We supply finished toys to a large toy manufacturer, which sells them under its own name and reopens our price every year.
We need a hand-posed toy robot figure with changing eyes, sound and light, for children from two years.

1. Volume is 60,000 a year. The delivered price is to be 6.90 euros with cells, moulds paid separately. It must leave room to fall, so keep the kinds of part few and the assembly short.
2. One press by the child changes both eyes together, plays a sound and lights the chest. We want at least three expressions and a press of no more than 12 N.
3. Children twist, hold and press things at the same time. This must break nothing.
4. The head turns at least 50 degrees each way. With the head facing forward, the arms swing at least 60 degrees forward from hanging. The legs swing at least 70 degrees forward, so that it can sit. Each hand holds a 20 g toy, and every joint stays where it is put.
5. It is no more than 260 mm high and 170 mm wide with the arms down, to fit the customer's carton, and weighs no more than 400 g with cells.
6. It stands on a 10 degree slope, facing any way.
7. Anything a child can grip or push takes 70 N for ten seconds. The toy survives five drops from 0.85 m on to a hard floor. No piece that comes loose may fit the small-parts cylinder, 31.7 mm across and 25.4 to 57.1 mm deep.
8. It runs on 3 V from household cells and has an off switch. The cells are reached only with a tool, and the cover's screw stays in the cover.
9. Colours are bright and glossy, and cannot chip off in the mouth.
10. The maker is a general toy factory with moulding, printing, painting, welding, sewing and packing. Its suppliers cover turned and die-cast metal, springs, pressings, rubber, electronics and board.

**Design reasoning**

**What a toddler does to it**

1. Three cases size the figure: 70 N on whatever can be gripped, a 20 g toy in an outstretched hand, and standing on a slope. The hand's bore lies at most 74 mm from the shoulder. Toy and arm (28 g, estimated) therefore ask 0.02 × 9.81 × 0.074 + 0.028 × 9.81 × 0.04 = 0.026 N m there.

2. The child supplies all the movement. A motor for the eyes would add a gear train, a driver and current to a 6.90 euro toy, while the press on the head is there anyway. Only sound and light use the cells.

**Shells that trap their joints**

3. Torso and head split into front and rear halves, so the bearings of neck, ears, shoulders and hips lie on a seam and limbs are laid in. Limbs that snap in from outside would need fewer screws, but whatever flexes to go in can flex to come out at 70 N. Here a shoulder flange of 10 mm radius sits behind a 7.65 mm radius bore, and a hip wheel of 9.8 mm behind 6.65 mm.

4. Shells are ABS, 2.0 mm thick in torso and head and 1.8 mm in the limbs. Polystyrene is cheaper but too brittle for the drops. Polypropylene cannot be cemented reliably. The colour is in the plastic, so no paint can chip. The chest lens is polycarbonate, because it is clear and takes a direct push.

**Two eyes that always match**

5. Each eye is a printed drum of 20.5 mm radius behind a window 18.8 × 25.5 mm. A quarter of its circumference is 32 mm, so four expressions fit. Flat discs with four such pictures would need over 31 mm radius, or 125 mm side by side, in a head 86.6 mm wide.

6. Both drums are pressed on one acetal shaft and printed together. A stiff blade under the button turns a four-tooth ratchet through 68 degrees. That is past the 45 degree point of a four-pointed star, and a sprung leaf finishes the quarter turn as the button rises.

7. The left ear turns the eyes by hand. The right ear is keyed to the head, so no child can wring the shaft between two ears. If the left ear is held while 70 N lands on the button, the ratchet sees at most 70 × 7 = 490 N mm. That is 490 / (0.208 × 4.6³) = 24 MPa in the shaft's 4.6 mm square, against about 35 for acetal in shear. The ratchet's tooth is weaker: 4 mm from the axis it is 1.8 mm thick and 4.5 mm wide, so a push at its tip bends it with 70 × 3 / (4.5 × 1.8² / 6) = 86 MPa, against about 65.

8. The return spring has a rate of 0.37 N/mm and is compressed 13.8 mm at the bottom of the 7.8 mm stroke, which gives 5.1 N. With detent and switch the press is estimated at no more than 9 N. The switch is met at 6.4 mm, after the star's point is passed at 6.1 mm, so the sound starts while the new eyes come round.

**Joints that stay put**

9. Shoulders click every 5 degrees and hips every 20, on the same acetal leaf, so one mould serves four joints. With 20 degrees at the shoulders too, a loaded arm put between clicks could sink by almost as much. At 5 degrees only about 0.04 mm of flat is left between the notches. Pressed 0.65 mm at 11.5 N/mm, the leaf gives 7.5 N on the wheel's rim.

| Joint | Needs | Has |
|---|---|---|
| Shoulder | 0.026 N m | 7.5 N × tan 55° × 7.5 mm = 0.08 N m before friction |
| Hips, together | 0.033 N m (276 g, 70 mm up, 10° slope) | 2 × 7.5 N × tan 55° × 9.8 mm = 0.21 N m |
| Elbow | under 0.02 N m | O-ring, estimated 0.04 to 0.10 N m |
| Thumb | 0.005 N m | O-ring, estimated 0.02 N m |
| Neck | nothing, as its axis is upright | O-ring |

10. Elbows use O-rings because a 24 mm leaf does not go into a barrel 15.8 mm across.

11. Shoulders and hips have no stop lugs to snap: the arm ends at the ear and the leg at the torso. The neck does have stops, at 60 degrees each way, because wires pass through it.

**Power, sound and balance**

12. Two AAA cells give 3 V. AA cells last longer, but are about 4 mm thicker and weigh about twice as much, high up and behind the legs. The AAA cells' centres lie 13.7 mm behind the hip axis.

13. With the centre of mass about 113 mm up, a 10 degree slope shifts its line by 113 × tan 10° = 20 mm. The soles reach about 36 mm behind the hip axis and 39 mm ahead.

14. The backpack is the battery cover. Two tabs hook it in, and one M2.5 screw with a retaining washer stays in it. A slide switch cuts the plus lead.

15. One 30 × 20 mm board carries the voice chip and LED. A 23 mm speaker sits on a closed ring behind two slots. The board's three plugs differ in size, so none fits another's socket. Only two thin leads pass the neck, through a 14.2 mm bore and above a clip. The limbs carry none.

**Making**

- Shells, limbs, goggles, ears, button, slider cap, drums and strap: injection-moulded ABS. At 60,000 a year steel moulds pay, and the parts need draft, cored bosses and even walls.
- Shaft, plunger, click leaves and eye detent: moulded acetal, which slides and bends.
- Reflector: moulded ABS with a mirror coat. Chest lens: moulded polycarbonate.
- Two circuit boards: FR4.
- Battery contacts: stamped spring strip, nickel plated.
- Return spring: coiled wire, nickel plated.
- Both drums are identical, and so are both thumbs, which saves two moulds.
- Bought: cells, speaker, LED, switches, plugs and sockets, O-rings, foam pad, screws, nut and washer. One 2.6 × 8 screw serves all eleven shell and wrist places.

**Assembly and service**

1. Weld the upper arms, each with its elbow O-ring inside, and the legs. Close the forearms round elbow and thumb with cement and a screw.
2. Press the drums on the shaft, print them, and add the ears. Cage the spring in the plunger and fit the button.
3. Fit nut, slider, switch and contacts in the rear torso.
4. Fit lens, light unit, speaker, strap and leaves in the front torso. Lay in the limbs, connect the plugs and screw the torso shut.
5. Stretch the neck ring over its flange. Load the face with goggles, trigger board, detent, button and eyes. Set it on the neck, plug it in, and screw on the rear of the head.
6. Fit cells and backpack, then try every function.

Parents open only the backpack. Torso and head come apart with screws; welded limbs are replaced whole.

**Check against the brief**

The model does not yet have the changes required below: the elbow's eye and stop, the thumb's fork, the rear hip bearing and the ratchet's teeth are not yet thickened, nor the heels or seat reshaped.

- Price: not costed. Hand-driven eyes, the shared leaf, the common screw and ABS shells serve it. With 36 made and 22 bought kinds of part, cost and room to fall must be worked out before release.
- Expressions: met, four. One press works eyes, sound and light as drawn; that the switch closes each time is to be tested. Press force: to be tested, estimated at up to 9 N.
- Twisting and holding: missed by calculation, as the held-ear case puts 86 MPa on a ratchet tooth that yields at about 65. The teeth must be thickened before release, then tested.
- Head: met, 60 degrees each way.
- Arms: met with the head forward, 91 degrees on the right and 98 on the left as posed, and held at the clicks from 63 degrees on. A turned head can bring an ear into the arm's way.
- Legs: met, 82 degrees with the arms lifted clear, and held at the 80 degree click. Sitting: missed by estimate. At that click the heels lie 47 mm below the hip axis and the seat 21, so the figure leans back about 23 degrees. The 276 g above the hips then lie 70 × sin 23° = 27 mm behind the axis, but the seat bears only about 6 mm behind it. The legs are too light to balance that, so it tips over. Heels or seat must be reshaped before release, and sitting then tested.
- Holding 20 g and staying put: met at the shoulders by calculation. Each click holds 0.08 N m against 0.026, and a loaded arm let go between two settles less than 5 degrees, or 74 × tan 5° = 6.5 mm at the hand. The buyer has yet to say whether that counts as staying put. That friction stops it in the first notch, and the wear of the narrow crests, are to be tested. Between the hips' clicks only friction holds a leg, which may sink by almost 20 degrees: to be tested, and if it sinks, the hip wheels need 5 degree notches too. Elbow and thumb friction to be tested.
- Size: met, 235 mm high and about 153 mm wide at the wrists.
- Mass: to be tested, estimated at 320 to 360 g.
- Slope: to be tested; the sums leave about 16 mm behind, less what the cells pull the centre of mass back.
- 70 N: missed, as the joints have almost nothing in hand, and the tightest target. A sideways pull at the claw is estimated to leave about 40 MPa at the root of the elbow's eye, against about 43 for ABS. The thumb's fork and the rear hip bearing are also weak spots. Forcing the elbow open puts 70 × 0.0586 = 4.1 N m on a stop estimated to fail at 4.5. This is the price of slim arms, and it is too high, as a break can free a thumb that a toddler could choke on. The elbow's eye and stop, the thumb's fork and the rear hip bearing must be thickened before release to carry the customary 1.5 times the load, which costs some plastic and part of the 17 mm of width still free. To be worked out are an eye that stays under 43 / 1.5 = 29 MPa and a stop that bears 4.1 × 1.5 = 6.2 N m, with a forearm that grows round both; the loads on the thumb's fork and the hip bearing; and room for that bearing, whose outer wall has only 0.25 mm to the click wheel and 0.3 mm to the leg.
- Drops: to be tested.
- Small parts: to be tested with the pulls, as thumb and slider cap depend on staying trapped.
- Supply, switch and cover: met, 3 V, with a captive screw.
- Colour: met for the outer pieces, which are coloured through. The eye prints lie in open windows, where a finger can reach them, so their wear is to be tested.

design.py (build123d, millimetres) builds the pieces and their assembly, and ends with product, the parts list, where each made piece names the folder of its shop programs. Its other words: bodies: what moves as one, the first standing still; joins: how the copies of a body hold; joints: a tree, each at 0 in the pose drawn; holds_by: the pair that keeps a setting, or hand, or load; stops: copies that meet at the end of a range; followers: pushed along until they touch; springs: their two ends; cables: drawn only; order: each copy with the way it comes from, and how far; show: about six seconds of the product at work; pushed: stays until it is moved on; bends: pressed aside as the other moves; in_place: wound, tied or threaded where it sits; limbs: a latch, tab or flap that bends as part of its piece; yearly: how many are made in a year; spec: the ratings, loads, sizes and flows of such a product; turn: leaves its place by turning; drives: what moves each axis; tools: tool points with their payload. Part 1 of 3:

FILE: design.py
"""Toddler's toy robot: moulded shells, hand-posed limbs, eye drums stepped by the head button, sound and chest light."""

import math
from bisect import bisect
from functools import cache
from itertools import accumulate

from build123d import *

# The robot faces +X. Every half shell stands on its parting plane, Z = 0, with Y upward, and is pulled along Z.

# Moulding
WALL, LIMB_WALL, RIB = 2.0, 1.8, 1.2
SHELL_DRAFT, DRAFT, PIN_DRAFT = 1.5, 0.7, 0.55
PLAY = 0.15  # on the radius of a journal
LEAD_IN = 0.5
FAR = 45  # above every shell
LAP_H, LAP_WALL, LAP_PLAY = 1.4, 1.0, 0.1  # lapped rims

EYE_H = 183
SHOULDER_X, SHOULDER_H, SHOULDER_TILT = 46.7, 130.5, 5
HIP_H, LEG_X = 67.5, 30
ARM_SEAM, UPPER_ARM_L = 11.5, 33.6
WRIST = (21.2, 19.3)  # from the elbow, with the upper arm at ARM_SET and the elbow fully bent
ARM_SET = 33
NECK_RANGE, ELBOW_RANGE, THUMB_RANGE, HIP_RANGE = 60, 60, 35, (-39.3, 82.6)
SHOULDER_RANGE = {"Right": (-155.5, 91), "Left": (-155.5, 98.2)}
HEAD_TURN = -45
SHOULDER_POSE = {"Right": 33, "Left": 13}
ELBOW_POSE = {"Right": 0, "Left": 10}
THUMB_POSE = {"Right": 0, "Left": 2}

# Screws and their bosses: thread, length, head, head height, pilot hole
SHELL_SCREW = (2.6, 8, 4.9, 2.1, 2.05)
INNER_SCREW = (2.3, 6, 4.4, 1.9, 1.8)
SWITCH_SCREW = (2.0, 5, 3.8, 1.6, 1.6)
COVER_SCREW = (2.5, 8, 5.0, 2.1, 2.5)  # M2.5
NUT_FLATS, NUT_H, NUT_LUG, RETAINER = 5.0, 2.0, (2, 1.4, 1.6), (5, 0.5)
CLAMPED_T = 1.4  # under an inner screw, which then engages two diameters
BOSS_D, SMALL_BOSS_D, WELL_D, WELL_BORE, WELL_FLOOR, NEST = 5.5, 4.6, 8.2, 5.8, 1.8, 1.2
DOWEL_D, DOWEL_WALL, DOWEL_L = 3.8, 0.9, 2.5  # hollow
DIRECTOR, DIRECTOR_PITCH = (2.4, 0.5, 0.35), 3.2  # length, base and height of the ridges that start an ultrasonic weld

# Head, about the eye axis
HEAD_HALF_W, HEAD_TOP, HEAD_CHIN, HEAD_FULL = 43.3, 36.5, 34.2, 3.1
FACE, SKULL = (35, 3.0), (38, 2.45)  # depth, and how full the section is
HEAD_STATIONS = (0, 10, 18, 25, 31, 35.5, 39, 41.3, 42.6)
CROWN_TOP = 40.3
CROWN = ((0, 28), (26.3, 28), (25.3, 33.5, 6), (19.3, CROWN_TOP, 6), (0, CROWN_TOP + 0.4))
COLLAR_R, COLLAR_END, COLLAR_BORE, COLLAR_INSIDE = 18.2, 44.5, 16.4, 38.5
THROAT_R, THROAT_END, THROAT_FLOOR = 19, -34.4, -30.8
HEAD_SCREWS = ((25, 26), (-25, 26), (25, -25.5), (-25, -25.5))
HEAD_WELL_PASSES = 5  # the seam
SKULL_PAD = ((0, 2), (14.5, 2, 13), (13, 40))
SKULL_BEAD = ((0, -18.5), (17, -18.5, 22), (27.5, -2.5, 2), (41, -2.5))
SKULL_BEAD_W, SKULL_RELIEF = 2.4, 0.8
GOGGLES = ((0, -7.1), (2.8, -7.1, 3), (11, -16.4, 7), (35.3, -16.5, 9.5), (35.3, 19.5, 11), (11.5, 23.7, 6), (3.8, 17.6, 4), (0, 17.6))
GOGGLE_PROUD, GOGGLE_SUNK = 1.2, 0.8
WINDOW = (9.6, 28.4, -10.7, 14.8, 5.5)  # at the drum: from, to, bottom, top, corner
WINDOW_Z, WINDOW_FLARE, TUNNEL_WALL = 17, 5, 1.3
GOGGLE_PEGS, PEG_D, PEG_HEAD_D, PEG_HEAD_H = (11.5, -3.6), 2.6, 4.4, 1.0
EAR_R, EAR_RIM, EAR_H, EAR_GAP = 18, 6, 11, 0.3
EAR_FLANGE_R, EAR_HUB_D, EAR_KEY_W = 17.7, 9, 2
GRIPS, GRIP_R, GRIP_AT = 6, 3.7, 11.4
EAR_CAP_R, EAR_CAP_H = 10.5, 13.2
BUTTON_R, BUTTON_TOP, BUTTON_SHOULDER = 14.2, 52, 45.5
BUTTON_LIP_R, BUTTON_LIP, BUTTON_TRAVEL = 16, (36.5, 38.1), 7.8

# Eye mechanism
DRUM_R, DRUM_FROM, DRUM_W, DRUM_WALL, DRUM_GAP = 20.5, 8.4, 22, 1.5, 0.8
SHAFT_SQUARE, SHAFT_END, SHAFT_JOURNALS, SHAFT_RIB = 4.6, 42, {1: 2.5, -1: 1.8}, (5, 6.2)  # the larger journal carries the torque of the grip ear
SHAFT_RIB_Y, SHAFT_COLLAR_R, DRUM_SEAT_L, DRUM_PRESS = (-6, 8.4), 3.6, 6, 0.06
EAR_JOURNAL_R, EAR_JOURNAL_END, EAR_JOURNAL_PLAY = 2.2, 37, 0.2  # it passes through the right drum's square and runs in the plain ear
RATCHET_R, RATCHET_ROOT, RATCHET_LAND, RATCHET_X, RATCHET_REST = 7, 2.9, 8, (-1.3, 3.2), 45
CAM_ROOT, CAM_FLANK, CAM_TIP, CAM_X = 1.8, 2.6, 3.8, -4.7  # radii of a four-pointed star: in a notch, half way up and at a point
EYE_LEAF = (51.6, 3, 1.6, 49)  # length, width, thickness, span
EYE_LEAF_X, EYE_LEAF_PRELOAD, EYE_NOSE = -3.25, 1.1, (2.2, 1.6, 0.4, 25)  # nose: width, height, radius, half angle
SHELF_HALF_W, SHELF_T, SPRING_POCKET = 8, 2.6, 1.0
SPRING_D, SPRING_WIRE, SPRING_FREE, SPRING_FITTED, SPRING_COILS = 8, 0.5, 20, 14, 4
PLUNGER_T, FRAME_HALF, FRAME_BAR, SPRING_PEG, SILL_DROP = 3.0, 6.3, 2, (6, 1.4), 0.3
POST_D, POST_H, POST_GRIP, SOCKET_WALL = 4, 3, 0.04, 1.1
BLADE_EDGE, BLADE_BACK, BLADE_REST = 3.95, 7.5, 6.1  # behind and above the eye axis
FINGER_H, FINGER_T, FINGER_NUB, FINGER_BEND = 16.5, (1.8, 1.1), 0.8, 8
TRIGGER_Z, TRIGGER_TRAVEL, TRIGGER_PUSH = 21, 0.25, 1.4  # the finger bends by what the switch does not travel
TRIGGER_BODY, TRIGGER_H = (6, 6, 3.5), 5
TRIGGER_BOARD, BOARD_T, BOARD_CORNER = (9, 17), 1.2, 1
TRIGGER_BOARD_Z, TRIGGER_PADS = 19, (0, 6.5)
HEAD_SOCKET_AT, HEAD_SOCKET_L = (4.6, -22.5, 1.5), 9.6

# Neck
NECK_COLLAR_R, NECK_COLLAR_TOP = 18.8, 148.3
NECK_R, NECK_BORE_R, NECK_FLANGE, NECK_FLANGE_R, NECK_STOP_R, NECK_STOP_W = 11, 7.1, (152.5, 154.5), 14, 16.5, 3
NECK_RING, NECK_RING_H = (19, 2), 150.4  # O-ring

# Torso. Rows: height, half width, depth, fullness
CHEST = ((68, 30, 26.3, 3.4), (77, 34, 30, 3.4), (87, 37.8, 33, 3.4), (100, 40.6, 34.3, 3.4), (112, 41.4, 34.2, 3.4), (124, 41.4, 33, 3.4),
         (134, 40.3, 30.5, 3.4), (140, 37.8, 27, 3.4), (143.8, 32.5, 22.5, 3.2), (145.4, 24, 17.5, 3), (146.2, 14, 11, 2.6))
BACK = ((69.5, 26, 21, 3.6), (72, 31, 23, 3.8), (77, 34.2, 23.8, 4), (87, 37.8, 24, 4), (100, 40.6, 24, 4), (112, 41.4, 24, 4), (124, 41.4, 24, 4),
        (134, 40.3, 24, 4), (140, 37.8, 23.6, 4), (143.8, 32.5, 22, 3.8), (145.4, 24, 18.5, 3.2), (146.2, 14, 11, 2.6))
BREASTPLATE = ((0, 69.8), (6.8, 69.8, 2), (11.2, 81, 20), (18, 92, 22), (33, 101, 30), (50, 104.5), (50, 150), (0, 150))
WAIST_H, SKIRT_H = 82.9, 70.8
WAIST_FACE = (14, 84, 20.5, 17, 16)  # a point of it, and its lean sideways and downward
WAIST_BEVEL = (86.6, 52)  # where it starts, and its lean
CROTCH_HALF_W, CROTCH_EDGE = 12.3, 4
CROTCH_FRONT = ((46.2, -6), (46.8, 14.5, 10), (57, 22.7, 24), (70, 25.2, 30), (92, 25.6), (92, -6))  # height, depth, corner
CROTCH_REAR = ((46.2, -6), (46.8, 17, 9), (58, 22.6, 20), (76, 23.2), (76, -6))
STUB = ((0, 0), (16.1, -0.45, 1), (16.7, -3.5), (18.3, -10, 8), (11, -19), (0, -19))  # radius, place along the shoulder axis
ARCH_R = 15.2
LENS_H, LENS_Z, LENS_TILT, LENS_A, LENS_B, LENS_DOME = 119, 35.3, 7, 15.9, 19.5, 5.6
LENS_RIBS, LENS_RIB_H, LENS_T = 8, 0.35, 1.6
LENS_FLANGE, LENS_FLANGE_T = (18.5, 20.5), 1.5
BEZEL_RIM, BEZEL_FOOT, BEZEL_FOOT_AT = (19.2, 22.6), (27.5, 28), (117.3, 24.8, 12)
CHEST_DISC, CHEST_DISC_D, CHEST_RELIEF = (32.4, 123.6), 12, 0.9
BELLY_RIBS, BELLY_RIB = (77, 81.4, 85.8), (10.8, 2.3)
SOUND_SLOTS, SOUND_SLOT, SOUND_SLOT_ANGLE = ((-22.1, 102.4), (-24.4, 99.7)), (10, 1.6), -41
CROTCH_SCREW = (0, 52.3, 0)  # across, height, and how far the well passes the seam
TORSO_SCREWS = ((23, 135, 11), (-23, 135, 11), (27.5, 88.8, 0), (0, 87.5, 15))  # the last clears the speaker

# Click joints of shoulders and hips
LEAF = (24, 6.4, 1.2, 21.8)  # length, width, thickness, span
LEAF_NOSE, LEAF_NOSE_W, LEAF_PRELOAD, CLICK_DEPTH, CLICK_PITCH, CLICK_FLANK = 1.2, 4.6, 0.25, 0.45, 20, 55
SHOULDER_PITCH = 5  # a loaded arm settles by less than this; it divides CLICK_PITCH
SEAT_SHIFT = 0.1  # the bearings lie so far in front of the axes, as each leaf holds its journals against their rear halves; seated, it presses with 4 N
SHOULDER_JOURNALS, SHOULDER_BORE, SHOULDER_FLANGE_R, SHOULDER_WHEEL_R = (7.5, 6.7), 5.3, 10, 7.5
SHOULDER_LEAF_AT, SHOULDER_RIB = -8.8, (-17.5, -16)  # along the axis, from the stub's face
HIP_JOURNALS, HIP_BORE, HIP_WHEEL_R, HIP_WHEEL_W, HIP_LEAF_X, HIP_RIB = (6.5, 4), 4.6, 9.8, 6, 6.8, (1.7, 3.2)

# Light and sound
REFLECTOR_EAR_X, REFLECTOR_EAR_Z, REFLECTOR_BASE_Z, REFLECTOR_BASE_R, THIN = 25, 24, 21, 5.5, 1.5
REFLECTOR_EAR_W, GUSSET_FROM, GUSSET_TOP = 8, 13.8, 30.6
SOUND_BOARD, BOARD_HOLE_X, SOUND_BOARD_Z = (30, 20), 11.5, 16.2
BOARD_HOLE_D, LED_PITCH, LED_HOLE_D = 2.7, 2.54, 0.9
# Three sizes of keyed two-way plug, so that none fits another's socket. Pitch, hole, the socket's width, depth and height, and how far it stands off its pins
PLUGS = {"supply": (2, 0.75, 5.9, 4.5, 6, 0.55), "speaker": (1.5, 0.73, 4.5, 3.5, 4.5, 0.45), "trigger": (1.25, 0.5, 4.25, 3.2, 4.2, -0.45)}
SOCKETS_AT, SOCKET_T, PLUG_PROUD, PLUG_GRIP = {"supply": (9.5, 6), "speaker": (-9.5, -6.5), "trigger": (-9.5, 6.8)}, 0.45, 1.6, 0.02
WIRE_D, WIRE_PITCH, WIRE_HOLE_D = 0.9, 3.6, 0.6  # 28 AWG
SPEAKER_AT, SPEAKER_Z, SPEAKER_D, SPEAKER_RIM, SPEAKER_MAGNET_D, SPEAKER_H = (-25, 98.3), 12.5, 23, 2, 11, 5
TORSO_CLIP = (-9, 142.6, 3)  # for the leads through the neck
SPEAKER_TAGS = ((9.6, 1.8), (9.6, -1.8))
STRAP_ANGLE, STRAP_SPREAD, STRAP_SCREW_R, STRAP_W = 45, 74, 15, 6
PAD_D, PAD_T, PAD_FITTED = 10, 1.5, 1

# Supply: two AAA cells (IEC LR03)
CELL_D, CELL_L, CELL_PITCH, CELL_H = 10.3, 44.3, 12, 107
BAY_HALF_H, BAY_FLOOR, NUT_Z = 11.4, 8.5, 19.3
CONTACT_T, CONTACT_W, CONTACT_H, CONTACT_TAIL = 0.25, 10.4, 15.5, (3, 5.4)
CONTACT_GROOVE, CONTACT_LIP = 0.5, (1, 1.2)  # how far the lip laps the contact's edge, and its thickness
TONGUE_W, TONGUE_ROOT, TONGUE_FREE, TONGUE_CUT = 4.4, 13.3, 9, 0.8
TONGUE_BENDS = ((12, 7.9), (-36, 1))  # angle toward the cell and the straight after it: the second bend is the crest that touches the cell
SWITCH_Z, SWITCH_BODY, SWITCH_HOLES, SWITCH_EAR_T, SWITCH_LEVER, SWITCH_TRAVEL = 16.2, (15, 7, 7), 19, 0.5, (3, 3, 5), 3
SWITCH_PIN_PITCH, SWITCH_PIN_L = 4.5, 2.5

# Backpack. Rows: height, half width, depth, fullness
PACK = ((72, 19, 26.5, 4.5), (74, 26, 27.8, 4.5), (79, 31, 29, 4.5), (90, 32.3, 30.5, 4.5), (106, 32.3, 31.3, 4.5), (120, 32, 31.5, 4.5),
        (131, 29.8, 31.2, 4.2), (139, 25.3, 30.2, 4), (143.2, 18.5, 28.3, 3.6), (144.8, 10, 24.5, 3))
PACK_FOOT, PACK_BOTTOM = 15, 73.2
SLIDER_H, SLIDER_CAP, SLIDER_TOP, COVER_SCREW_H = 135.8, (11, 7.6), 31.4, 124.6
PACK_PANEL, PACK_PANEL_Z = ((0, 119.8), (10.2, 119.8, 9), (11, 146), (0, 146)), 29.6
PACK_LABEL, PACK_RECESS = (-11.2, 11.2, 77, 91.3, 1.5), 0.6
PACK_RIB, PACK_RIB_SIZE, PACK_RIB_Z, PACK_RIB_LEAN = (17.6, 131), (16.6, 7), 32.6, 6
DIAL_AT, DIAL_R, DIAL_Z, DIAL_TILT, DIAL_STUDS, DIAL_STUD_R, DIAL_EYE_R = (21.3, 105.6), 12.4, 33, 8, 10, 8.7, 6.2
MOAT_AT, MOAT_R, MOAT_Z = (20.8, 106.3), 15.2, 28.2
SPOUT_H, SPOUT_D, SPOUT_Z, SPOUT_BORE = 108.6, 9, 37.5, 2
TAB_X, TAB_W, TAB_L, TAB_T, TAB_Z, HOLD_DOWN_X = 6.4, 4.6, 2.4, 2, 20.9, 7.8

# Arm. Rows: place along the limb, its two edges, half thickness, fullness
SHOULDER_BARREL_R, SHOULDER_BARREL_OUT = 17, 8.8
HEX_R, HEX_H, DIMPLE_D = 12.6, 3, 8.6
UPPER_ARM = ((-33, -8.2, 11.2, 7.4, 2.4), (-24, -9.6, 11.2, 7.8, 2.4), (-10, -11.2, 11.2, 8.2, 2.4))
FOREARM, FOREARM_ANGLE = ((-2, -10.5, 7.2, 6.8, 2.5), (10, -11.8, 9, 8, 2.5), (22, -13.6, 10.9, 8.8, 2.6), (37, -14, 10.9, 8.6, 2.6)), 21
ELBOW_R, ELBOW_OUT, ELBOW_IN, ELBOW_CAP_R, ELBOW_CAP_H, ELBOW_MITRE, ELBOW_BACK = 7.9, 8.2, 9.6, 5.2, 1.4, 76, 180
TONGUE_HALF, ELBOW_PIN_R, ELBOW_RING, PIVOT_R, THUMB_RING, RING_SQUEEZED, RING_ROOM = 5, 3.62, (7, 1.5), 3.12, (6, 1.5), 1.15, 0.95
ELBOW_LUG, ELBOW_LUG_R, ELBOW_LUG_HALF = (-30, -18, -1), 10.3, 4.5  # where its ramp, its tip and its stop face lie
ELBOW_LUG_GAP, ELBOW_GUSSET_L = 0.3, 7
WRIST_R, WRIST_OUT, WRIST_IN, KNUCKLE_HALF = 8.6, 12.5, 11.5, 4
ELBOW_SLOT_END, WRIST_STOP = 320, (240, 300)
CLAW_HALF, THUMB_HALF = 10, 9.4
JAW = ((-2, -3), (4.6, -15.4, 5), (14.5, -20.2, 14), (27.5, -16, 15), (33.4, 1.9, 2), (25, 14.9, 1.1), (19.5, 8.5, 1.1), (24.2, 1.5, 8), (18, -8, 7.5), (9, -6.6, 7), (4, 0))
THUMB = ((0, 5), (6.8, 19.2, 2), (24.9, 15, 1.1), (19.4, 8.6, 1.1), (11.4, 10.3, 2), (7, 1))
CLAW_BORE_AT = (15.5, 1.5)
JAW_DOWEL, ARM_DOWEL, THUMB_CORE = (17.5, -13.2), (0, -19.3), -77  # and the way the thumb's side core leaves
THUMB_WEB, THUMB_VOID, THUMB_VOID_D = ((-2.4, 7.6), (3.7, 12), (3.7, 7)), (4, 5.8), 2.4

# Leg, from the hip axis's foot on the floor. Rows: height, back, front, half width, fullness
BOOT = ((-1.5, -34.6, 38.2, 23.9, 3.2), (3, -35.7, 39.4, 24.9, 3.2), (11, -35.7, 39.3, 24.7, 3.1), (17, -35.3, 38.5, 23.8, 3), (22, -32, 36.3, 22.3, 2.9),
        (27, -25, 31.8, 19.6, 2.8), (31, -17, 24.5, 15.4, 2.6), (33.3, -8, 14, 9, 2.4))
SHIN = ((18, -34.2, 18, 21.3, 2.8), (24, -32.8, 19.3, 21.1, 2.8), (30, -29.4, 19.8, 20.4, 2.8), (37, -24.8, 19.6, 19.2, 2.8), (46, -19, 18.7, 17.2, 2.9),
        (53, -15.3, 17.3, 14.7, 2.9), (58, -12.8, 14.5, 12, 2.9), (61.5, -10.5, 10.5, 8.5, 2.8))
KNEE = ((36, 6, 18, 6, 3.5), (39, 3, 22, 10.5, 4), (46, 0, 21.3, 14.3, 4), (53, 1, 19.4, 12, 4), (58, 3, 17.4, 9, 4), (60, 6, 14.3, 6.5, 3.5))
HIP_R, HIP_OUT, HIP_IN, HIP_DISC_R, SCOOP = 14.3, 13.6, 17.4, 8, ((14.3, 9), (23.5, 20))
HIP_END = ((0, -9), (HIP_R + 0.25, -9), (HIP_R - 0.25, 10, 7), (HIP_DISC_R + 2, HIP_OUT - 0.05, 2.5), (0, HIP_OUT))
SOLE_BAND, BOOT_RELIEF = ((-45, -5), (45, -5), (45, 12.8), (33, 12.5), (21, 9), (-16, 8.6), (-25, 19.2), (-45, 19.6)), 0.9
TOE_CAP = (10, 28, 11.5, 8.5)  # from, to, and its half width there
HEEL_PAD = (18.5, 29.5, 13.5, 9.5)
KNEE_TAB = (30, 39.5, 6.5, 8)
CALF_HOLLOW = ((-30, 34.5), (-16.6, 45, 8), (-9, 60), (-30, 60))
KNEE_BADGE_H, KNEE_BADGE_R = 49.8, 6.2
CALF_RIBS, CALF_RIB_R, CALF_HALF_W, CALF_FROM, CALF_TO = 5, 2.1, 6.8, (-19.8, 44), (-14, 57.8)
ANKLE_AT, ANKLE_R, ANKLE_OUT, ANKLE_IN, ANKLE_TILT, ANKLE_DISC_R = (-4.2, 22.2), 12.4, 27.4, 25.7, 7, 7.2
LEG_DOWELS, LEG_DOWEL_D = ((-24, 9.5), (26, 9.5), (0, 42)), 5.6

# Sizes that follow from the above
SHELF_TOP = BUTTON_LIP[0] - BUTTON_TRAVEL
SPRING_SEAT = SHELF_TOP - SPRING_POCKET
FRAME_TOP = SPRING_SEAT + SPRING_FITTED + SHELF_T
TRIGGER_BOARD_TOP = FINGER_H - FINGER_NUB - BUTTON_TRAVEL + TRIGGER_PUSH - TRIGGER_H
EYE_LEAF_Z = CAM_ROOT + (math.sqrt(2) - 1) * EYE_NOSE[2] - EYE_LEAF_PRELOAD + EYE_NOSE[1]
CELL_Z = BAY_FLOOR + CELL_D / 2
TONGUE_BEND_R = 4 * CONTACT_T
TONGUE_ARCS = [math.radians(abs(angle)) * (TONGUE_BEND_R + CONTACT_T / 2) for angle, _ in TONGUE_BENDS]
TONGUE_L = sum(TONGUE_ARCS) + sum(straight for _, straight in TONGUE_BENDS)
BAY_HALF_L = round(CELL_L / 2 + CONTACT_T + (TONGUE_BENDS[0][1] + TONGUE_ARCS[0]) * math.sin(math.radians(TONGUE_BENDS[0][0])), 2)
TAIL_ROOT = LIMB_WALL - TONGUE_BEND_R
EAR_FLANGE_TOP = COLLAR_INSIDE - COLLAR_END - 0.45
EAR_HUB_END = DRUM_FROM + DRUM_W - COLLAR_END + 0.5
SHOULDER_FLANGE_FACE, SHOULDER_JOURNAL_END = ARM_SEAM + WALL + 0.5, ARM_SEAM - SHOULDER_RIB[0] + 0.8
RING_SEAT_R, ELBOW_SEAT_R = PIVOT_R + RING_SQUEEZED, ELBOW_PIN_R + RING_SQUEEZED
HIP_WHEEL_FACE, HIP_JOURNAL_END = LEG_X - CROTCH_HALF_W + WALL + 0.25, LEG_X - HIP_RIB[0] + 0.8
TORSO_WELLS = [(-x, y, passes) for x, y, passes in (*TORSO_SCREWS, CROTCH_SCREW)]  # the rear shell faces the other way
COVER_SEAT_Z = BACK[5][2] + 0.1
RETAINER_Z = NUT_Z + NUT_H + WALL
ALONG_X, ALONG_Y = Rot(0, 90, 0), Rot(-90, 0, 0)
LENS_AT = Pos(0, LENS_H, LENS_Z) * Rot(-LENS_TILT, 0, 0)
ELBOW_AT = Pos(0, -UPPER_ARM_L) * Rot(0, 0, -ARM_SET)
ABOVE = Solid.make_box(400, 400, 100, Plane((-200, -200, 0)))


# Shapes that mouldings are built from


def tan(degrees):
    return math.tan(math.radians(degrees))


def polar(r, degrees, about=(0, 0)):
    return about[0] + r * math.cos(math.radians(degrees)), about[1] + r * math.sin(math.radians(degrees))


def rect(x0, x1, y0, y1, r=0):
    return (x0, y0, r), (x1, y0, r), (x1, y1, r), (x0, y1, r)


def both(half):
    """An outline from its right half."""
    half = [p for p in half if p[0]]
    return *half, *((-p[0], *p[1:]) for p in half[::-1])


def turns(points):
    """Each corner (x, y, radius) of an outline, with the ways to its neighbours."""
    spots = [Vector(*p[:2]) for p in points]
    for k, p in enumerate(points):
        yield spots[k], (spots[k - 1] - spots[k]).normalized(), (spots[(k + 1) % len(spots)] - spots[k]).normalized(), p[2] if len(p) > 2 else 0


def inset(points, by):
    """The outline drawn in all round."""
    hand = math.copysign(1, sum(a[0] * b[1] - a[1] * b[0] for a, b in zip(points, (*points[1:], points[0]))))
    out = []
    for spot, back, on, r in turns(points):
        a, b = Vector(back.Y, -back.X) * hand, Vector(-on.Y, on.X) * hand
        moved = spot + (a + b) * (by / (1 + a.dot(b)))
        out.append((moved.X, moved.Y, r and max(r - by * math.copysign(1, on.cross(back).Z * hand), 0.2)))
    return out


def outline(points, z=0):
    """A closed wire through corners (x, y) or (x, y, radius)."""
    ends, edges = [], []
    for spot, back, on, r in turns(points):
        spot, half = spot + Vector(0, 0, z), math.radians(back.get_angle(on)) / 2
        a, b = (spot + way * (r / math.tan(half)) for way in (back, on))
        ends.append((a, b, r and Edge.make_three_point_arc(a, spot + (back + on).normalized() * (r / math.sin(half) - r), b)))
    for (_, b, arc), (a, _, _) in zip(ends, (*ends[1:], ends[0])):
        edges += [arc, Edge.make_line(b, a)] if arc else [Edge.make_line(b, a)]
    return Wire(edges)


def prism(points, z0, z1, draft=DRAFT):
    """The outline at z0, narrowing by its draft toward z1 (widening, if that is negative)."""
    if not draft:
        return Solid.extrude(Face(outline(points, z0)), (0, 0, z1 - z0))
    return Solid.make_loft([outline(points, z0), outline(inset(points, abs(z1 - z0) * tan(draft)), z1)], ruled=True)


def frontal(points, x0, x1):
    """An outline (y, z) drawn out from x0 to x1."""
    return Plane.YZ * prism(points, x0, x1, 0)


def rib(points, tip=-2):
    """A rib that hangs from a shell's wall down to its tip."""
    return prism(points, tip, FAR, -DRAFT)


def turned(profile):
    """A body of revolution about Z from corners (radius, z) or (radius, z, corner radius)."""
    return Solid.revolve(Plane.XZ * Face(outline(profile)), 360, Axis.Z)


def peg(at, d, z0, z1, draft=DRAFT):
    """A round peg, d across at z0."""
    return Pos(*at[:2]) * turned(((0, z0), (d / 2, z0), (d / 2 - abs(z1 - z0) * tan(draft), z1), (0, z1)))


def hollowed(profile, wall):
    """The profile of a body of revolution, less its wall; it starts and ends on the axis."""
    inner = inset(both(profile), wall)[:len(profile) - 2]
    return (0, profile[0][1] + math.copysign(wall, profile[-1][1] - profile[0][1])), *inner, (0, profile[-1][1] - math.copysign(wall, profile[-1][1] - profile[0][1]))


def drum(r, h, edge, wall=0, foot=0):
    """A barrel that stands on the parting plane, with a round edge."""
    top = r - wall - h * tan(SHELL_DRAFT)
    return turned(((0, -foot), (r - wall, -foot), (top, h - wall, max(edge - wall, 0.4)), (0, h - wall)))


def sector(r, start, end):
    """A fan about the origin that reaches past the radius r."""
    return (0, 0), *(polar(1.5 * r, start + (end - start) * k / 4) for k in range(5))


def ellipse(a, b, z=0):
    """An ellipse with the half axis a across and b, the longer, upward."""
    return Wire([Edge.make_ellipse(b, a, Plane((0, 0, z), x_dir=(0, 1, 0)))])


def even(rows, count=18):
    """Rows at even steps, on curves that pass through the given ones and never overshoot them."""
    steps = [math.hypot(b[0] - a[0], max(abs(v - u) for u, v in zip(a[1:4], b[1:4]))) for a, b in zip(rows, rows[1:])]
    rates = [[(v - u) / h for u, v in zip(a, b)] for a, b, h in zip(rows, rows[1:], steps)]
    slopes = [rates[0], *([2 * p * q / (p + q) if p * q > 0 else 0 for p, q in zip(a, b)] for a, b in zip(rates, rates[1:])), rates[-1]]
    out, count = [], min(count, 2 * len(rows) - 1)
    for i in range(count):
        s, k = i * sum(steps) / (count - 1), 0
        while k < len(steps) - 1 and s > steps[k]:
            s, k = s - steps[k], k + 1
        t, h = s / steps[k], steps[k]
        out.append([(1 + 2 * t) * (1 - t) ** 2 * a + t * (1 - t) ** 2 * h * p + t * t * (3 - 2 * t) * b + t * t * (t - 1) * h * q
                    for a, b, p, q in zip(rows[k], rows[k + 1], slopes[k], slopes[k + 1])])
    return out


def laid(rows, wall):
    """Even rows of the surface that lies one wall inside, each with the slope that gives its draft."""
    rows, out = even(rows), []
    for k, (y, x0, x1, depth, n) in enumerate(rows):
        a, b = rows[max(k - 1, 0)], rows[min(k + 1, len(rows) - 1)]
        tilts = [math.atan2(grows, b[0] - a[0]) for grows in (a[1] - b[1], b[2] - a[2], b[3] - a[3])]
        shift = wall * math.sin(sum(tilts) / 3)
        left, right, top = ((wall - shift * math.sin(t)) / math.cos(t) for t in tilts)
        out.append((y + shift, x0 + left, x1 - right, depth - top, n, tan(SHELL_DRAFT) * min(1 / math.cos(max(map(abs, tilts[:2]))), 4)))
    return out


def arch(y, x0, x1, depth, n, slope, foot):
    """A section at y, from x0 over to x1. n: 2 is an ellipse, 3 full, 5 nearly square."""
    middle, half, high = (x0 + x1) / 2, (x1 - x0) / 2 + slope * foot, depth + foot
    lean, angles = slope * high, [k * math.pi / 400 for k in range(401)]
    rise = [math.sin(t) ** (2 / n) if 0 < k < 400 else 0 for k, t in enumerate(angles)]
    fine = [(middle + (half - lean * r) * math.copysign(abs(math.cos(t)) ** (2 / n), math.cos(t)), y, high * r - foot) for t, r in zip(angles, rise)]
    run = [0, *accumulate(math.dist(a, b) for a, b in zip(fine, fine[1:]))]
    spots = [(bisect(run, s := run[-1] * k / 14) - 1, s) for k in range(1, 14)]
    points = [fine[0], *([a + (b - a) * (s - run[i]) / (run[i + 1] - run[i]) for a, b in zip(fine[i], fine[i + 1])] for i, s in spots), fine[-1]]
    ways = [Vector(-lean, 0, way * high).normalized() * (run[-1] / 14) for way in (1, -1)]
    return Wire([Edge.make_spline([Vector(*p) for p in points], ways, parameters=list(range(15)), scale=False), Edge.make_line(fine[-1], fine[0])])


@cache
def hull(rows, wall=0, foot=0):
    """A sculpted half body along Y through rows (y, x0, x1, depth, fullness). With wall: what lies so far inside; foot: how far it passes the parting plane."""
    return Solid.make_loft([arch(*row, foot) for row in laid(rows, wall)])


def rim(rows, wall):
    """The face in which that body stands on the parting plane."""
    sides = [[Vector(row[k], row[0]) for row in laid(rows, wall)] for k in (1, 2)]
    return Face(Wire([*map(Edge.make_spline, sides), *(Edge.make_line(sides[0][k], sides[1][k]) for k in (0, -1))]))


def centred(rows, less=0):
    return tuple((y, -half, half, depth - less, n) for y, half, depth, n in rows)


def standing(body, foot):
    """What of a body lies above the parting plane, or its foot."""
    return body & Pos(0, 0, -foot) * ABOVE


def screw_boss(at, tip, screw=SHELL_SCREW, d=BOSS_D):
    """A boss that hangs from the wall, with lead-ins at its tip. Its pilot hole is cored down to the wall."""
    r, pilot, high = d / 2, screw[4] / 2 + 0.03, FAR - tip
    return Pos(*at[:2], tip) * turned(((pilot + 0.25, 0), (r - 0.3, 0), (r, 0.3), (r + high * tan(PIN_DRAFT), high), (pilot - high * tan(PIN_DRAFT), high), (pilot, 0.4)))


def well_bore(at, tip):
    """The recess in which a shell screw's head lies, in a well that ends at tip."""
    return peg(at, WELL_BORE - 0.2, tip + NEST + WELL_FLOOR, FAR, -1)


def well_holes(at, tip):
    """That recess, the screw's clearance hole, and the nest for the other half's boss."""
    return [well_bore(at, tip), peg(at, SHELL_SCREW[0] + 0.2, tip, FAR, 0), peg(at, BOSS_D + 0.25, tip - 1, tip + NEST, 0)]


def wire_clip(tip, reach=2.6):
    """A rib along X whose notch grips two leads side by side."""
    return rib(rect(-2.6, reach, -THIN / 2, THIN / 2), tip) - prism(rect(0.1 - WIRE_D, WIRE_D - 0.1, -2, 2), tip + 2, tip - 1, -2)


def leaf_face(wheel_r):
    """How far a click leaf lies from its wheel's axis."""
    return wheel_r - CLICK_DEPTH - LEAF_PRELOAD + LEAF_NOSE


def leaf_pocket(leaf, face, x):
    length, width, thickness, _ = leaf
    return prism(inset(rect(x - width / 2, x + width / 2, -length / 2, length / 2), -0.1), face + thickness, face - 1.5, -2)


def cradle(leaf, face, x):
    """Two end walls for a leaf that lies along Y at x. Stepped gussets on them carry and guide its corners."""
    length, width, _, span = leaf
    end, half, pocket = length / 2 + 0.05, width / 2 + 0.1, leaf_pocket(leaf, face, x)
    walls = [rib(rect(x - half - 0.95, x + half + 0.95, way * end, way * (end + RIB)), face - 0.4) for way in (1, -1)]
    gussets = [[rib(rect(x + side * (half - 1.7), x + side * (half + 0.95), way * span / 2, way * (end + RIB)), face - 0.4) for side in (1, -1)] for way in (1, -1)]
    return [wall.fuse(*two) - pocket for wall, two in zip(walls, gussets)]


def clicks(wheel_r, start, end, seated):
    """The notches of a click wheel. One lies under the leaf at the limb's angle seated."""
    half = CLICK_DEPTH / tan(CLICK_FLANK)
    middle = ((wheel_r - CLICK_DEPTH, 0), (wheel_r + CLICK_DEPTH, -2 * half), (wheel_r + CLICK_DEPTH, 2 * half))
    notch = prism(inset(middle, (end - start) / 2 * tan(PIN_DRAFT)), start, end, -PIN_DRAFT)
    return [Rot(0, 0, k * CLICK_PITCH - seated) * notch for k in range(360 // CLICK_PITCH)]


def socket_outline(name, more=0):
    _, _, width, depth, _, _ = PLUGS[name]
    return rect(-width / 2 - more, width / 2 + more, -depth / 2 - more, depth / 2 + more)


def slotted_disc(r, slot_angle):
    """The ring groove and slot of an imitation screw head, to be sunk into a face at Z = 0."""
    with BuildPart() as grooves:
        add(turned(((r - 0.4, -0.6), (r + 0.4, -0.6), (r + 1.3, 1), (r - 1.3, 1))))
        add(Rot(0, 0, slot_angle) * prism(rect(-r + 0.2, r - 0.2, -0.45, 0.45), -0.5, 0.9, -15))
    return grooves.part


# Head


def head_rows(side):
    depth, n = side
    places = (*(-y for y in HEAD_STATIONS[:0:-1]), *HEAD_STATIONS)
    sizes = [(1 - (abs(y) / HEAD_HALF_W) ** HEAD_FULL) ** (1 / HEAD_FULL) for y in places]
    return tuple((y, -HEAD_CHIN * s, HEAD_TOP * s, depth * s, 2 + (n - 2) * s) for y, s in zip(places, sizes))


def head_hull(side, wall=0, foot=0):
    return Rot(0, 0, 90) * hull(head_rows(side), wall, foot)


def head_form(side, wall=0, foot=0):
    """Half the head, with its crown, ear collars and throat."""
    end = COLLAR_END - wall
    with BuildPart() as form:
        add(head_hull(side, wall, foot))
        add(standing(ALONG_Y * turned(hollowed(CROWN, wall)), foot))
        add(standing(ALONG_Y * turned(hollowed(((0, THROAT_END - 0.2), (THROAT_R, THROAT_END + 0.2, 0.6), (THROAT_R, -22), (0, -22)), wall)), foot))
        add(standing(ALONG_X * turned(((0, -end - 0.3), (COLLAR_R - wall, -end + 0.1), (COLLAR_R - wall, end - 0.1), (0, end + 0.3))), foot))
    return form.part


def head_room(side):
    """The inside of half the head, with the bearing walls of ears and neck, and the shelf for the button's spring."""
    with BuildPart() as room:
        add(head_hull(side, WALL, 1))
        add(standing(ALONG_Y * turned(hollowed(CROWN, WALL)), 1))
        add(prism(rect(-COLLAR_INSIDE, COLLAR_INSIDE, THROAT_FLOOR - 0.1, FAR), -2, FAR), mode=Mode.INTERSECT)
        add(standing(ALONG_Y * turned(((0, THROAT_FLOOR - 0.4), (NECK_STOP_R + 0.4, THROAT_FLOOR + 0.1), (NECK_STOP_R + 0.4, -24), (0, -24))), 1))
        add(rib(rect(-SHELF_HALF_W, SHELF_HALF_W, SHELF_TOP - SHELF_T, SHELF_TOP - 0.2)), mode=Mode.SUBTRACT)
    return room.part


def head_notches(way, more=0):
    """The half-round seats in the seam: ears, neck, button, spring, plunger and rotor. way is 1 in the front half, -1 in the rear."""
    seats = [(ALONG_X, COLLAR_BORE, COLLAR_INSIDE - 2, FAR + 5), (ALONG_X, COLLAR_BORE, 2 - COLLAR_INSIDE, -FAR - 5), (ALONG_Y, NECK_R + 0.2, THROAT_FLOOR + 1, -FAR),
             (ALONG_Y, BUTTON_R + 0.25, CROWN_TOP - 3, FAR + 5), (ALONG_Y, SPRING_D / 2 + 0.25, SPRING_SEAT, SHELF_TOP + 1),
             *((ALONG_X, r + 0.1, way * side * (SHAFT_RIB[0] - 0.5), way * side * (SHAFT_RIB[1] + 0.5)) for side, r in SHAFT_JOURNALS.items())]
    guide = prism(rect(-PLUNGER_T / 2 - PLAY, PLUNGER_T / 2 + PLAY, SHELF_TOP - SHELF_T - 3, SHELF_TOP), -1, FRAME_HALF + PLAY, 0)
    # Lead-ins: a ramp that lifts the spring's foot on to its seat, and a flared mouth for the neck's ring
    ramp = frontal(((SPRING_SEAT - 0.9, -0.7), (SPRING_SEAT + 0.1, 1.8), (SHELF_TOP + 1, 1.8), (SHELF_TOP + 1, -0.7)), -SPRING_D / 2 - 0.4, SPRING_D / 2 + 0.4)
    mouth = ALONG_Y * prism(both(((NECK_R + 1 + more, 0.7), (NECK_R - 0.4 + more, -3.5))), THROAT_FLOOR + 1, -FAR, 0)
    return [guide, ramp, mouth, *(along * peg((0, 0), 2 * (r + more), start, end, 0) for along, r, start, end in seats)]


def rotor_ribs():
    """The bearing ribs on both sides of ratchet and cam."""
    return [prism(rect(way * SHAFT_RIB[0], way * SHAFT_RIB[1], *SHAFT_RIB_Y), -2, FAR, -PIN_DRAFT) for way in (1, -1)]


def boss_ties(start, tip):
    """Ribs that tie the head's screw bosses to its wall."""
    return [Pos(x, y) * Rot(0, 0, math.degrees(math.atan2(y, x / 2))) * rib(rect(start, 12, -RIB / 2, RIB / 2), tip) for x, y in HEAD_SCREWS]


def head_lap(wall0, wall1, more=0):
    """The four stretches of the rim between crown, ears and throat that carry the lap."""
    band = Rot(0, 0, 90) * (rim(head_rows(FACE), wall0) - rim(head_rows(FACE), wall1))
    return [face for x in (1, -1) for y in (1, -1) for face in (band & Face(outline(rect(x * (30.5 - more), x * FAR, y * (23.5 - more), y * FAR)))).faces()]


def tunnel(wall=0):
    """The flaring shaft through which the left eye is seen."""
    return prism(inset(inset(rect(*WINDOW), (WINDOW_Z - 10) * tan(WINDOW_FLARE)), -wall), 10, FAR, -WINDOW_FLARE)


def pair(body):
    return [body, body.mirror(Plane.YZ)]


def peg_seat(y):
    """The level of the flat pad inside the face on which a peg of the goggles is staked."""
    return FACE[0] - WALL - 0.5 - 0.008 * y * y


def make_head_front():
    board_half, board_bottom = TRIGGER_BOARD[0] / 2, TRIGGER_BOARD_TOP - BOARD_T
    board_end = TRIGGER_BOARD_Z + TRIGGER_BOARD[1] / 2
    stop_r, stop_top, stop_x = NECK_FLANGE_R + 0.3, NECK_FLANGE[1] - EYE_H, polar(NECK_STOP_R, NECK_RANGE)[0]
    with BuildPart() as holder:  # of the socket for the leads from the neck, with a slot for its own leads
        add(rib(socket_outline("trigger", 1.1), 2.5))
        add([prism(socket_outline("trigger", 0.03), HEAD_SOCKET_L, 0, -PIN_DRAFT), prism(rect(-1.1, 1.1, -0.6, 5), FACE[0], 0, -PIN_DRAFT)], mode=Mode.SUBTRACT)
    with BuildPart() as inside:
        add([screw_boss(at, HEAD_WELL_PASSES - NEST) for at in HEAD_SCREWS])
        add(boss_ties(2, HEAD_WELL_PASSES + 0.3))
        # Bearing ribs of the rotor, with the rails of the trigger board
        add(rotor_ribs())
        add([rib(rect(way * (board_half - 0.8), way * (SHAFT_RIB[0] + 0.5), board_bottom - RIB, TRIGGER_BOARD_TOP + PLAY + RIB), board_end - TRIGGER_BOARD[1]) for way in (1, -1)])
        add(prism(rect(-board_half - 0.05, board_half + 0.05, board_bottom - 0.02, TRIGGER_BOARD_TOP + PLAY), board_end, 5, -DRAFT), mode=Mode.SUBTRACT)
        add(cradle(EYE_LEAF, EYE_LEAF_Z, EYE_LEAF_X))
        # A rib under the shelf keeps the plunger upright against the trigger's force
        add(rib(rect(-PLUNGER_T / 2, RIB - PLUNGER_T / 2, FINGER_H + FINGER_T[0] + 1.5, SHELF_TOP - 1), FRAME_HALF + PLAY))
        add(Pos(*HEAD_SOCKET_AT) * holder.part)
        # Key of the plain ear
        add(rib(rect(-COLLAR_INSIDE - 1, 2.4 - COLLAR_INSIDE, -EAR_KEY_W / 2, EAR_KEY_W / 2), COLLAR_BORE + 0.1))
        # Stops of the neck, which meet the two lugs of its flange face to face, and pads for the goggles' pegs
        block = turned(((stop_r, THROAT_END), (FAR, THROAT_END), (FAR, stop_top + 1), (stop_r, stop_top)))
        block = ALONG_Y * (block & prism(sector(FAR, 180 + NECK_RANGE, 360 - NECK_RANGE), -FAR, 0, 0))
        add([block & rib(rect(way * (stop_x - NECK_STOP_W), way * stop_x, -FAR, 0)) for way in (1, -1)])
        add([peg((0, y), PEG_HEAD_D + 1, peg_seat(y), FAR) for y in GOGGLE_PEGS])
    with BuildPart() as head:
        add(head_form(FACE))
        add(prism(inset(both(GOGGLES), -PLAY), 12, FAR, 0) - head_hull(FACE, GOGGLE_SUNK, 1), mode=Mode.SUBTRACT)
        add(head_room(FACE) - inside.part, mode=Mode.SUBTRACT)
        add(head_notches(1), mode=Mode.SUBTRACT)
        add([*pair(tunnel(TUNNEL_WALL + 0.25)), *(peg((0, y), PEG_D + 0.2, 26, FAR, 0) for y in GOGGLE_PEGS)], mode=Mode.SUBTRACT)
        extrude(head_lap(LAP_WALL + LAP_PLAY, WALL - 0.03), amount=LAP_H, dir=(0, 0, -1))
    return head.part


def make_head_rear():
    lower = both(SKULL_BEAD)
    bead = prism((*SKULL_BEAD[1:], (41, FAR), (-41, FAR), *lower[3:]), 8, FAR, 0) - prism(inset((*SKULL_BEAD[1:-1], (50, SKULL_BEAD[-1][1]), (50, 50), (-50, 50), (-50, SKULL_BEAD[-1][1]), *lower[4:]), SKULL_BEAD_W), 7, FAR + 1, 0)
    with BuildPart() as inside:
        add([peg(at, WELL_D, -2, FAR, -1) for at in HEAD_SCREWS])
        add([*boss_ties(3, -2), *rotor_ribs()])
        # The rib between the bearings backs the plunger's blade
        add(rib(rect(-SHAFT_RIB[0] - 0.5, SHAFT_RIB[0] + 0.5, SHAFT_RIB_Y[1] - RIB - 0.1, SHAFT_RIB_Y[1] - 0.1), BLADE_BACK + PLAY))
    with BuildPart() as head:
        add(head_form(SKULL))
        add([head_hull(SKULL, -SKULL_RELIEF) & relief for relief in (bead, prism(both(SKULL_PAD), 14, FAR, 0))])
        add(head_room(SKULL) - inside.part, mode=Mode.SUBTRACT)
        add(head_notches(-1), mode=Mode.SUBTRACT)
        add([peg(at, WELL_D - 0.3, -HEAD_WELL_PASSES, 0.5, -1) for at in HEAD_SCREWS])
        add([hole for at in HEAD_SCREWS for hole in well_holes(at, -HEAD_WELL_PASSES)], mode=Mode.SUBTRACT)
        extrude(head_lap(LAP_WALL, WALL + 0.6, 0.3), amount=LAP_H + 0.2, dir=(0, 0, 1), mode=Mode.SUBTRACT)
    return head.part


def make_goggles(staked=True):
    with BuildPart() as goggles:
        add(prism(both(GOGGLES), 12, FAR, 0))
        add(head_hull(FACE, -GOGGLE_PROUD), mode=Mode.INTERSECT)
        add(head_hull(FACE, GOGGLE_SUNK - 0.03, 1).cut(*pair(tunnel(TUNNEL_WALL))), mode=Mode.SUBTRACT)
        add([*pair(Pos(0, 0, -0.01) * tunnel()), ALONG_X * peg((0, 0), 2 * (DRUM_R + DRUM_GAP), -FAR, FAR, 0)], mode=Mode.SUBTRACT)
        front = max(goggles.faces().filter_by(lambda f: f.normal_at().Z > 0.9 and f.center().Z > FACE[0] - 8), key=lambda f: f.bounding_box().max.Z)
        fillet(front.edges(), 1)
        # Two pegs, staked inside the face
        for y in GOGGLE_PEGS:
            tail = 0.5 if staked else PEG_HEAD_H * (PEG_HEAD_D / PEG_D) ** 2
            add(peg((0, y), PEG_D, peg_seat(y) - tail, peg_seat(y) + WALL + 0.6, 0))
            if staked:
                add(peg((0, y), PEG_HEAD_D, peg_seat(y) - PEG_HEAD_H, peg_seat(y), 0))
    return goggles.part


def square(size):
    return rect(-size / 2, size / 2, -size / 2, size / 2)


def make_eye_drum():
    """Both drums are pressed on the shaft blank, and then printed together in a jig that indexes on its cam, so that the two eyes always match."""
    r0 = DRUM_R - DRUM_W * tan(1)
    with BuildPart() as eye:
        add(turned(((0, 0), (r0, 0, 2.5), (DRUM_R, DRUM_W), (DRUM_R - DRUM_WALL, DRUM_W), (r0 - DRUM_WALL, DRUM_WALL, 1), (EAR_HUB_D / 2 + 0.3, DRUM_WALL, 0.5), (EAR_HUB_D / 2, DRUM_W), (0, DRUM_W))))
        # A square seat with a lead-in, tight on the shaft, and a clear bore behind it
        seat = square(SHAFT_SQUARE - DRUM_PRESS)
        add([prism(inset(seat, -LEAD_IN), 0, LEAD_IN, 45), prism(seat, 0, DRUM_SEAT_L, 0), prism(seat, DRUM_SEAT_L, DRUM_W, -PIN_DRAFT)], mode=Mode.SUBTRACT)
    return eye.part


def ear_blank():
    """The knob with its neck, flange and hub; Z = 0 is the end of the head's collar."""
    neck, foot = COLLAR_BORE - PLAY, EAR_FLANGE_TOP - LIMB_WALL
    with BuildPart() as ear:
        add(turned(((0, EAR_HUB_END), (EAR_HUB_D / 2, EAR_HUB_END), (EAR_HUB_D / 2 + 0.3, EAR_H - WALL, 0.5), (10, EAR_H - WALL - 0.6, 8), (neck - 1.9, EAR_RIM - 1, 2), (neck - 1.6, foot),
                    (EAR_FLANGE_R, foot), (EAR_FLANGE_R, EAR_FLANGE_TOP - LEAD_IN), (EAR_FLANGE_R - LEAD_IN, EAR_FLANGE_TOP), (neck, EAR_FLANGE_TOP), (neck, EAR_GAP), (EAR_R, EAR_GAP),
                    (EAR_R - 0.2, EAR_RIM + 0.8, 3), (10.5, EAR_H - 0.3, 12), (0, EAR_H))))
    return ear.part


def make_grip_ear():
    drop = turned(((0, -8.2), (1.3, -7.6, 1), (GRIP_R + 0.5, 2.4, GRIP_R - 0.2), (0, GRIP_R + 0.7)))
    drop = Pos(GRIP_AT, 0, EAR_H - 1.5) * Rot(0, 5, 0) * standing(ALONG_X * drop, 0)
    with BuildPart() as ear:
        add(ear_blank())
        grip = (drop + Solid.extrude(drop.faces().filter_by(GeomType.PLANE)[0], (0, 0, -4))) & turned(((0, EAR_H - 1), (10, EAR_H - 1.6), (16.6, EAR_RIM), (16.6, FAR), (0, FAR)))
        with PolarLocations(0, GRIPS, start_angle=180 / GRIPS):
            add(grip)
            add(peg((GRIP_AT + 1, 0), 3, EAR_RIM - 2, EAR_H - 0.8, 3), mode=Mode.SUBTRACT)
        # The socket is loose on the shaft, so that the ear's collar carries none of the detent's force
        add(prism(square(SHAFT_SQUARE + 0.4), EAR_HUB_END, EAR_H - WALL, PIN_DRAFT), mode=Mode.SUBTRACT)
    return ear.part


def make_plain_ear():
    """It is keyed to the head and does not turn. Its hub is the shaft's outer bearing, which carries a push on the right eye."""
    ceiling, hub, bore = EAR_CAP_H - 2.6, EAR_HUB_D / 2 + 0.35, 2 * (EAR_JOURNAL_R + EAR_JOURNAL_PLAY)
    with BuildPart() as ear:
        add(ear_blank())
        add(turned(((0, EAR_H - 1.5), (EAR_CAP_R, EAR_H - 1.5), (EAR_CAP_R - 0.5, EAR_CAP_H - 1.3, 1), (6.8, EAR_CAP_H - 0.8), (6.2, EAR_CAP_H - 0.2, 1), (0, EAR_CAP_H))))
        # Core of the cap, the hub's bore with its lead-in, and the notch for the key
        add(turned(((hub, EAR_RIM), (EAR_CAP_R - 1.8, EAR_RIM), (EAR_CAP_R - 2, ceiling - 0.4, 0.5), (hub + 0.2, ceiling, 0.5))), mode=Mode.SUBTRACT)
        add([peg((0, 0), bore, EAR_HUB_END, ceiling + 0.5, PIN_DRAFT), peg((0, 0), bore + 2 * LEAD_IN, EAR_HUB_END, EAR_HUB_END + 2 * LEAD_IN, 45)], mode=Mode.SUBTRACT)
        add(prism(rect(COLLAR_BORE - PLAY + 0.02, EAR_R + 1, -EAR_KEY_W / 2 - 0.1, EAR_KEY_W / 2 + 0.1), EAR_FLANGE_TOP - WALL, EAR_FLANGE_TOP + 0.1, 0), mode=Mode.SUBTRACT)
    return ear.part

def make_top_button():
    """Z is the height above the eye axis."""
    low, high = BUTTON_LIP
    inner = BUTTON_R - LIMB_WALL
    with BuildPart() as button:
        with BuildSketch(Plane.XZ):
            with BuildLine():
                skirt = Polyline((inner - 0.3, BUTTON_SHOULDER - 1.5), (inner, low), (BUTTON_LIP_R, low), (BUTTON_LIP_R, high), (BUTTON_R, high), (BUTTON_R - 0.15, BUTTON_SHOULDER - 1.5))
                Spline(skirt @ 1, (BUTTON_R - 2.6, BUTTON_SHOULDER + 2.9), (0, BUTTON_TOP), tangents=((-0.03, 1), (-1, 0)))
                Line((0, BUTTON_TOP), (0, BUTTON_TOP - LIMB_WALL))
                Spline((0, BUTTON_TOP - LIMB_WALL), (inner - 2, BUTTON_SHOULDER + 1.5), skirt @ 0, tangents=((1, 0), (0.05, -1)))
            make_face()
        revolve(axis=Axis.Z)
        # The square socket grips the plunger's round post along four lines only, so that a twisted button slips on it
        socket = square(POST_D - POST_GRIP)
        add(prism(inset(socket, -SOCKET_WALL), FRAME_TOP, BUTTON_TOP - 1.4, -DRAFT))
        add(prism(socket, FRAME_TOP, BUTTON_TOP - LIMB_WALL, 0), mode=Mode.SUBTRACT)
    return button.part


def make_rotor_shaft():
    """Along X: squares for the drums and the grip ear, two collars, two journals, and between those the ratchet and the detent's star. A third journal runs in the plain ear."""
    with BuildPart() as rotor:
        for way, end in ((1, SHAFT_END), (-1, DRUM_FROM + DRUM_W - 1)):
            with BuildSketch(Plane.YZ.offset(way * DRUM_FROM)):
                Rectangle(SHAFT_SQUARE, SHAFT_SQUARE, rotation=RATCHET_REST)
            extrude(amount=way * (end - DRUM_FROM))
            chamfer(rotor.faces().sort_by(Axis.X)[-(way > 0)].edges(), LEAD_IN)
            r, face = SHAFT_JOURNALS[way], SHAFT_RIB[1] + 0.15
            add(Rot(0, 90 * way, 0) * turned(((0, 0), (r, 0), (r, face), (SHAFT_COLLAR_R - LEAD_IN, face), (SHAFT_COLLAR_R, face + LEAD_IN), (SHAFT_COLLAR_R, DRUM_FROM), (0, DRUM_FROM))))
        with BuildSketch(Plane.YZ.offset(-DRUM_FROM)):
            Circle(EAR_JOURNAL_R)
        extrude(amount=DRUM_FROM - EAR_JOURNAL_END)
        chamfer(rotor.faces().sort_by(Axis.X)[0].edges(), LEAD_IN)
        with BuildSketch(Plane.YZ.offset(RATCHET_X[0])):
            teeth = ((RATCHET_R, -RATCHET_LAND, 0.3), (RATCHET_R, 0, 0), (RATCHET_ROOT, 0, 0))
            add(Face(outline([(*polar(r, 90 * k + lead), corner) for k in range(4) for r, lead, corner in teeth])))
        extrude(amount=RATCHET_X[1] - RATCHET_X[0], dir=(1, 0, 0))
        with BuildSketch(Plane.YZ.offset(CAM_X)):
            with BuildLine():
                for k in range(4):
                    for side in (1, -1):
                        ThreePointArc(polar(CAM_ROOT + 0.02, 90 * k + side * 45), polar(CAM_FLANK, 90 * k + side * 22.5), polar(CAM_TIP, 90 * k))
            make_face()
        extrude(amount=RATCHET_X[0] - CAM_X, dir=(1, 0, 0))
    return rotor.part


def make_plunger():
    """X forward and Y upward from the eye axis. The return spring is caged on two pegs in the frame's window, at almost its fitted length, and holds the frame up against the button.
    Below hang the stiff blade that pushes the ratchet, and the springy finger for the trigger switch."""
    sill, seat = SPRING_SEAT - SILL_DROP, SPRING_SEAT + SPRING_FITTED
    under, side, (peg_w, peg_h) = SHELF_TOP - SHELF_T - 1, FRAME_HALF - FRAME_BAR, SPRING_PEG
    top = both(((FRAME_HALF, FRAME_TOP, 1),))
    blade = ((-FRAME_HALF, under), (-BLADE_BACK, under - 2), (-BLADE_BACK, BLADE_REST, 0.3), (-BLADE_EDGE, BLADE_REST, 0.2), (-BLADE_EDGE, FINGER_H, 1.2))
    finger = ((TRIGGER_Z - 1.5, FINGER_H), (TRIGGER_Z - 0.5, FINGER_H - FINGER_NUB), (TRIGGER_Z + 0.8, FINGER_H - FINGER_NUB, 0.4), (TRIGGER_Z + 0.8, FINGER_H + FINGER_T[1], 0.5),
              (FRAME_HALF, FINGER_H + FINGER_T[0], 1))
    window = ((peg_w / 2 - 1, sill + peg_h, 0.4), (peg_w / 2, sill), (side, sill), (side, seat), (peg_w / 2, seat), (peg_w / 2 - 0.5, seat - peg_h, 0.4))
    with BuildPart() as plunger:
        with BuildSketch():
            add(Face(outline((*top, *blade, *finger))))
            add(Face(outline(both(window))), mode=Mode.SUBTRACT)
        extrude(amount=PLUNGER_T / 2, both=True)
        add(Pos(0, FRAME_TOP) * ALONG_Y * turned(((0, 0), (POST_D / 2, 0), (POST_D / 2, POST_H - LEAD_IN), (POST_D / 2 - LEAD_IN, POST_H), (0, POST_H))))
    return plunger.part


def nosed_leaf(leaf, width, height, radius, half_angle):
    """A leaf along Y with a round-tipped nose under its middle."""
    apex = height + radius / math.sin(math.radians(half_angle)) - radius
    with BuildPart() as part:
        with BuildSketch():
            RectangleRounded(leaf[1], leaf[0], 0.5)
        extrude(amount=leaf[2])
        with BuildSketch(Plane.YZ):
            add(Face(outline(((-apex * tan(half_angle), 0), (0, -apex, radius), (apex * tan(half_angle), 0)))))
        extrude(amount=width / 2, both=True)
    return part.part


def make_rotor_detent():
    return nosed_leaf(EYE_LEAF, *EYE_NOSE)


def make_return_spring():
    with BuildPart() as spring:
        with BuildSketch():
            Circle(SPRING_D / 2)
            Circle(SPRING_D / 2 - SPRING_WIRE, mode=Mode.SUBTRACT)
        extrude(amount=SPRING_FITTED)
    return spring.part


# Torso


def shoulder_at(way):
    """X points outward along the shoulder's axis, from the stub's face."""
    return Pos(way * SHOULDER_X, SHOULDER_H) * Rot(0, 0, SHOULDER_TILT if way > 0 else 180 - SHOULDER_TILT)


def stubs(wall=0, foot=0):
    return [standing(shoulder_at(way) * ALONG_X * turned(hollowed(STUB, wall)), foot) for way in (1, -1)]
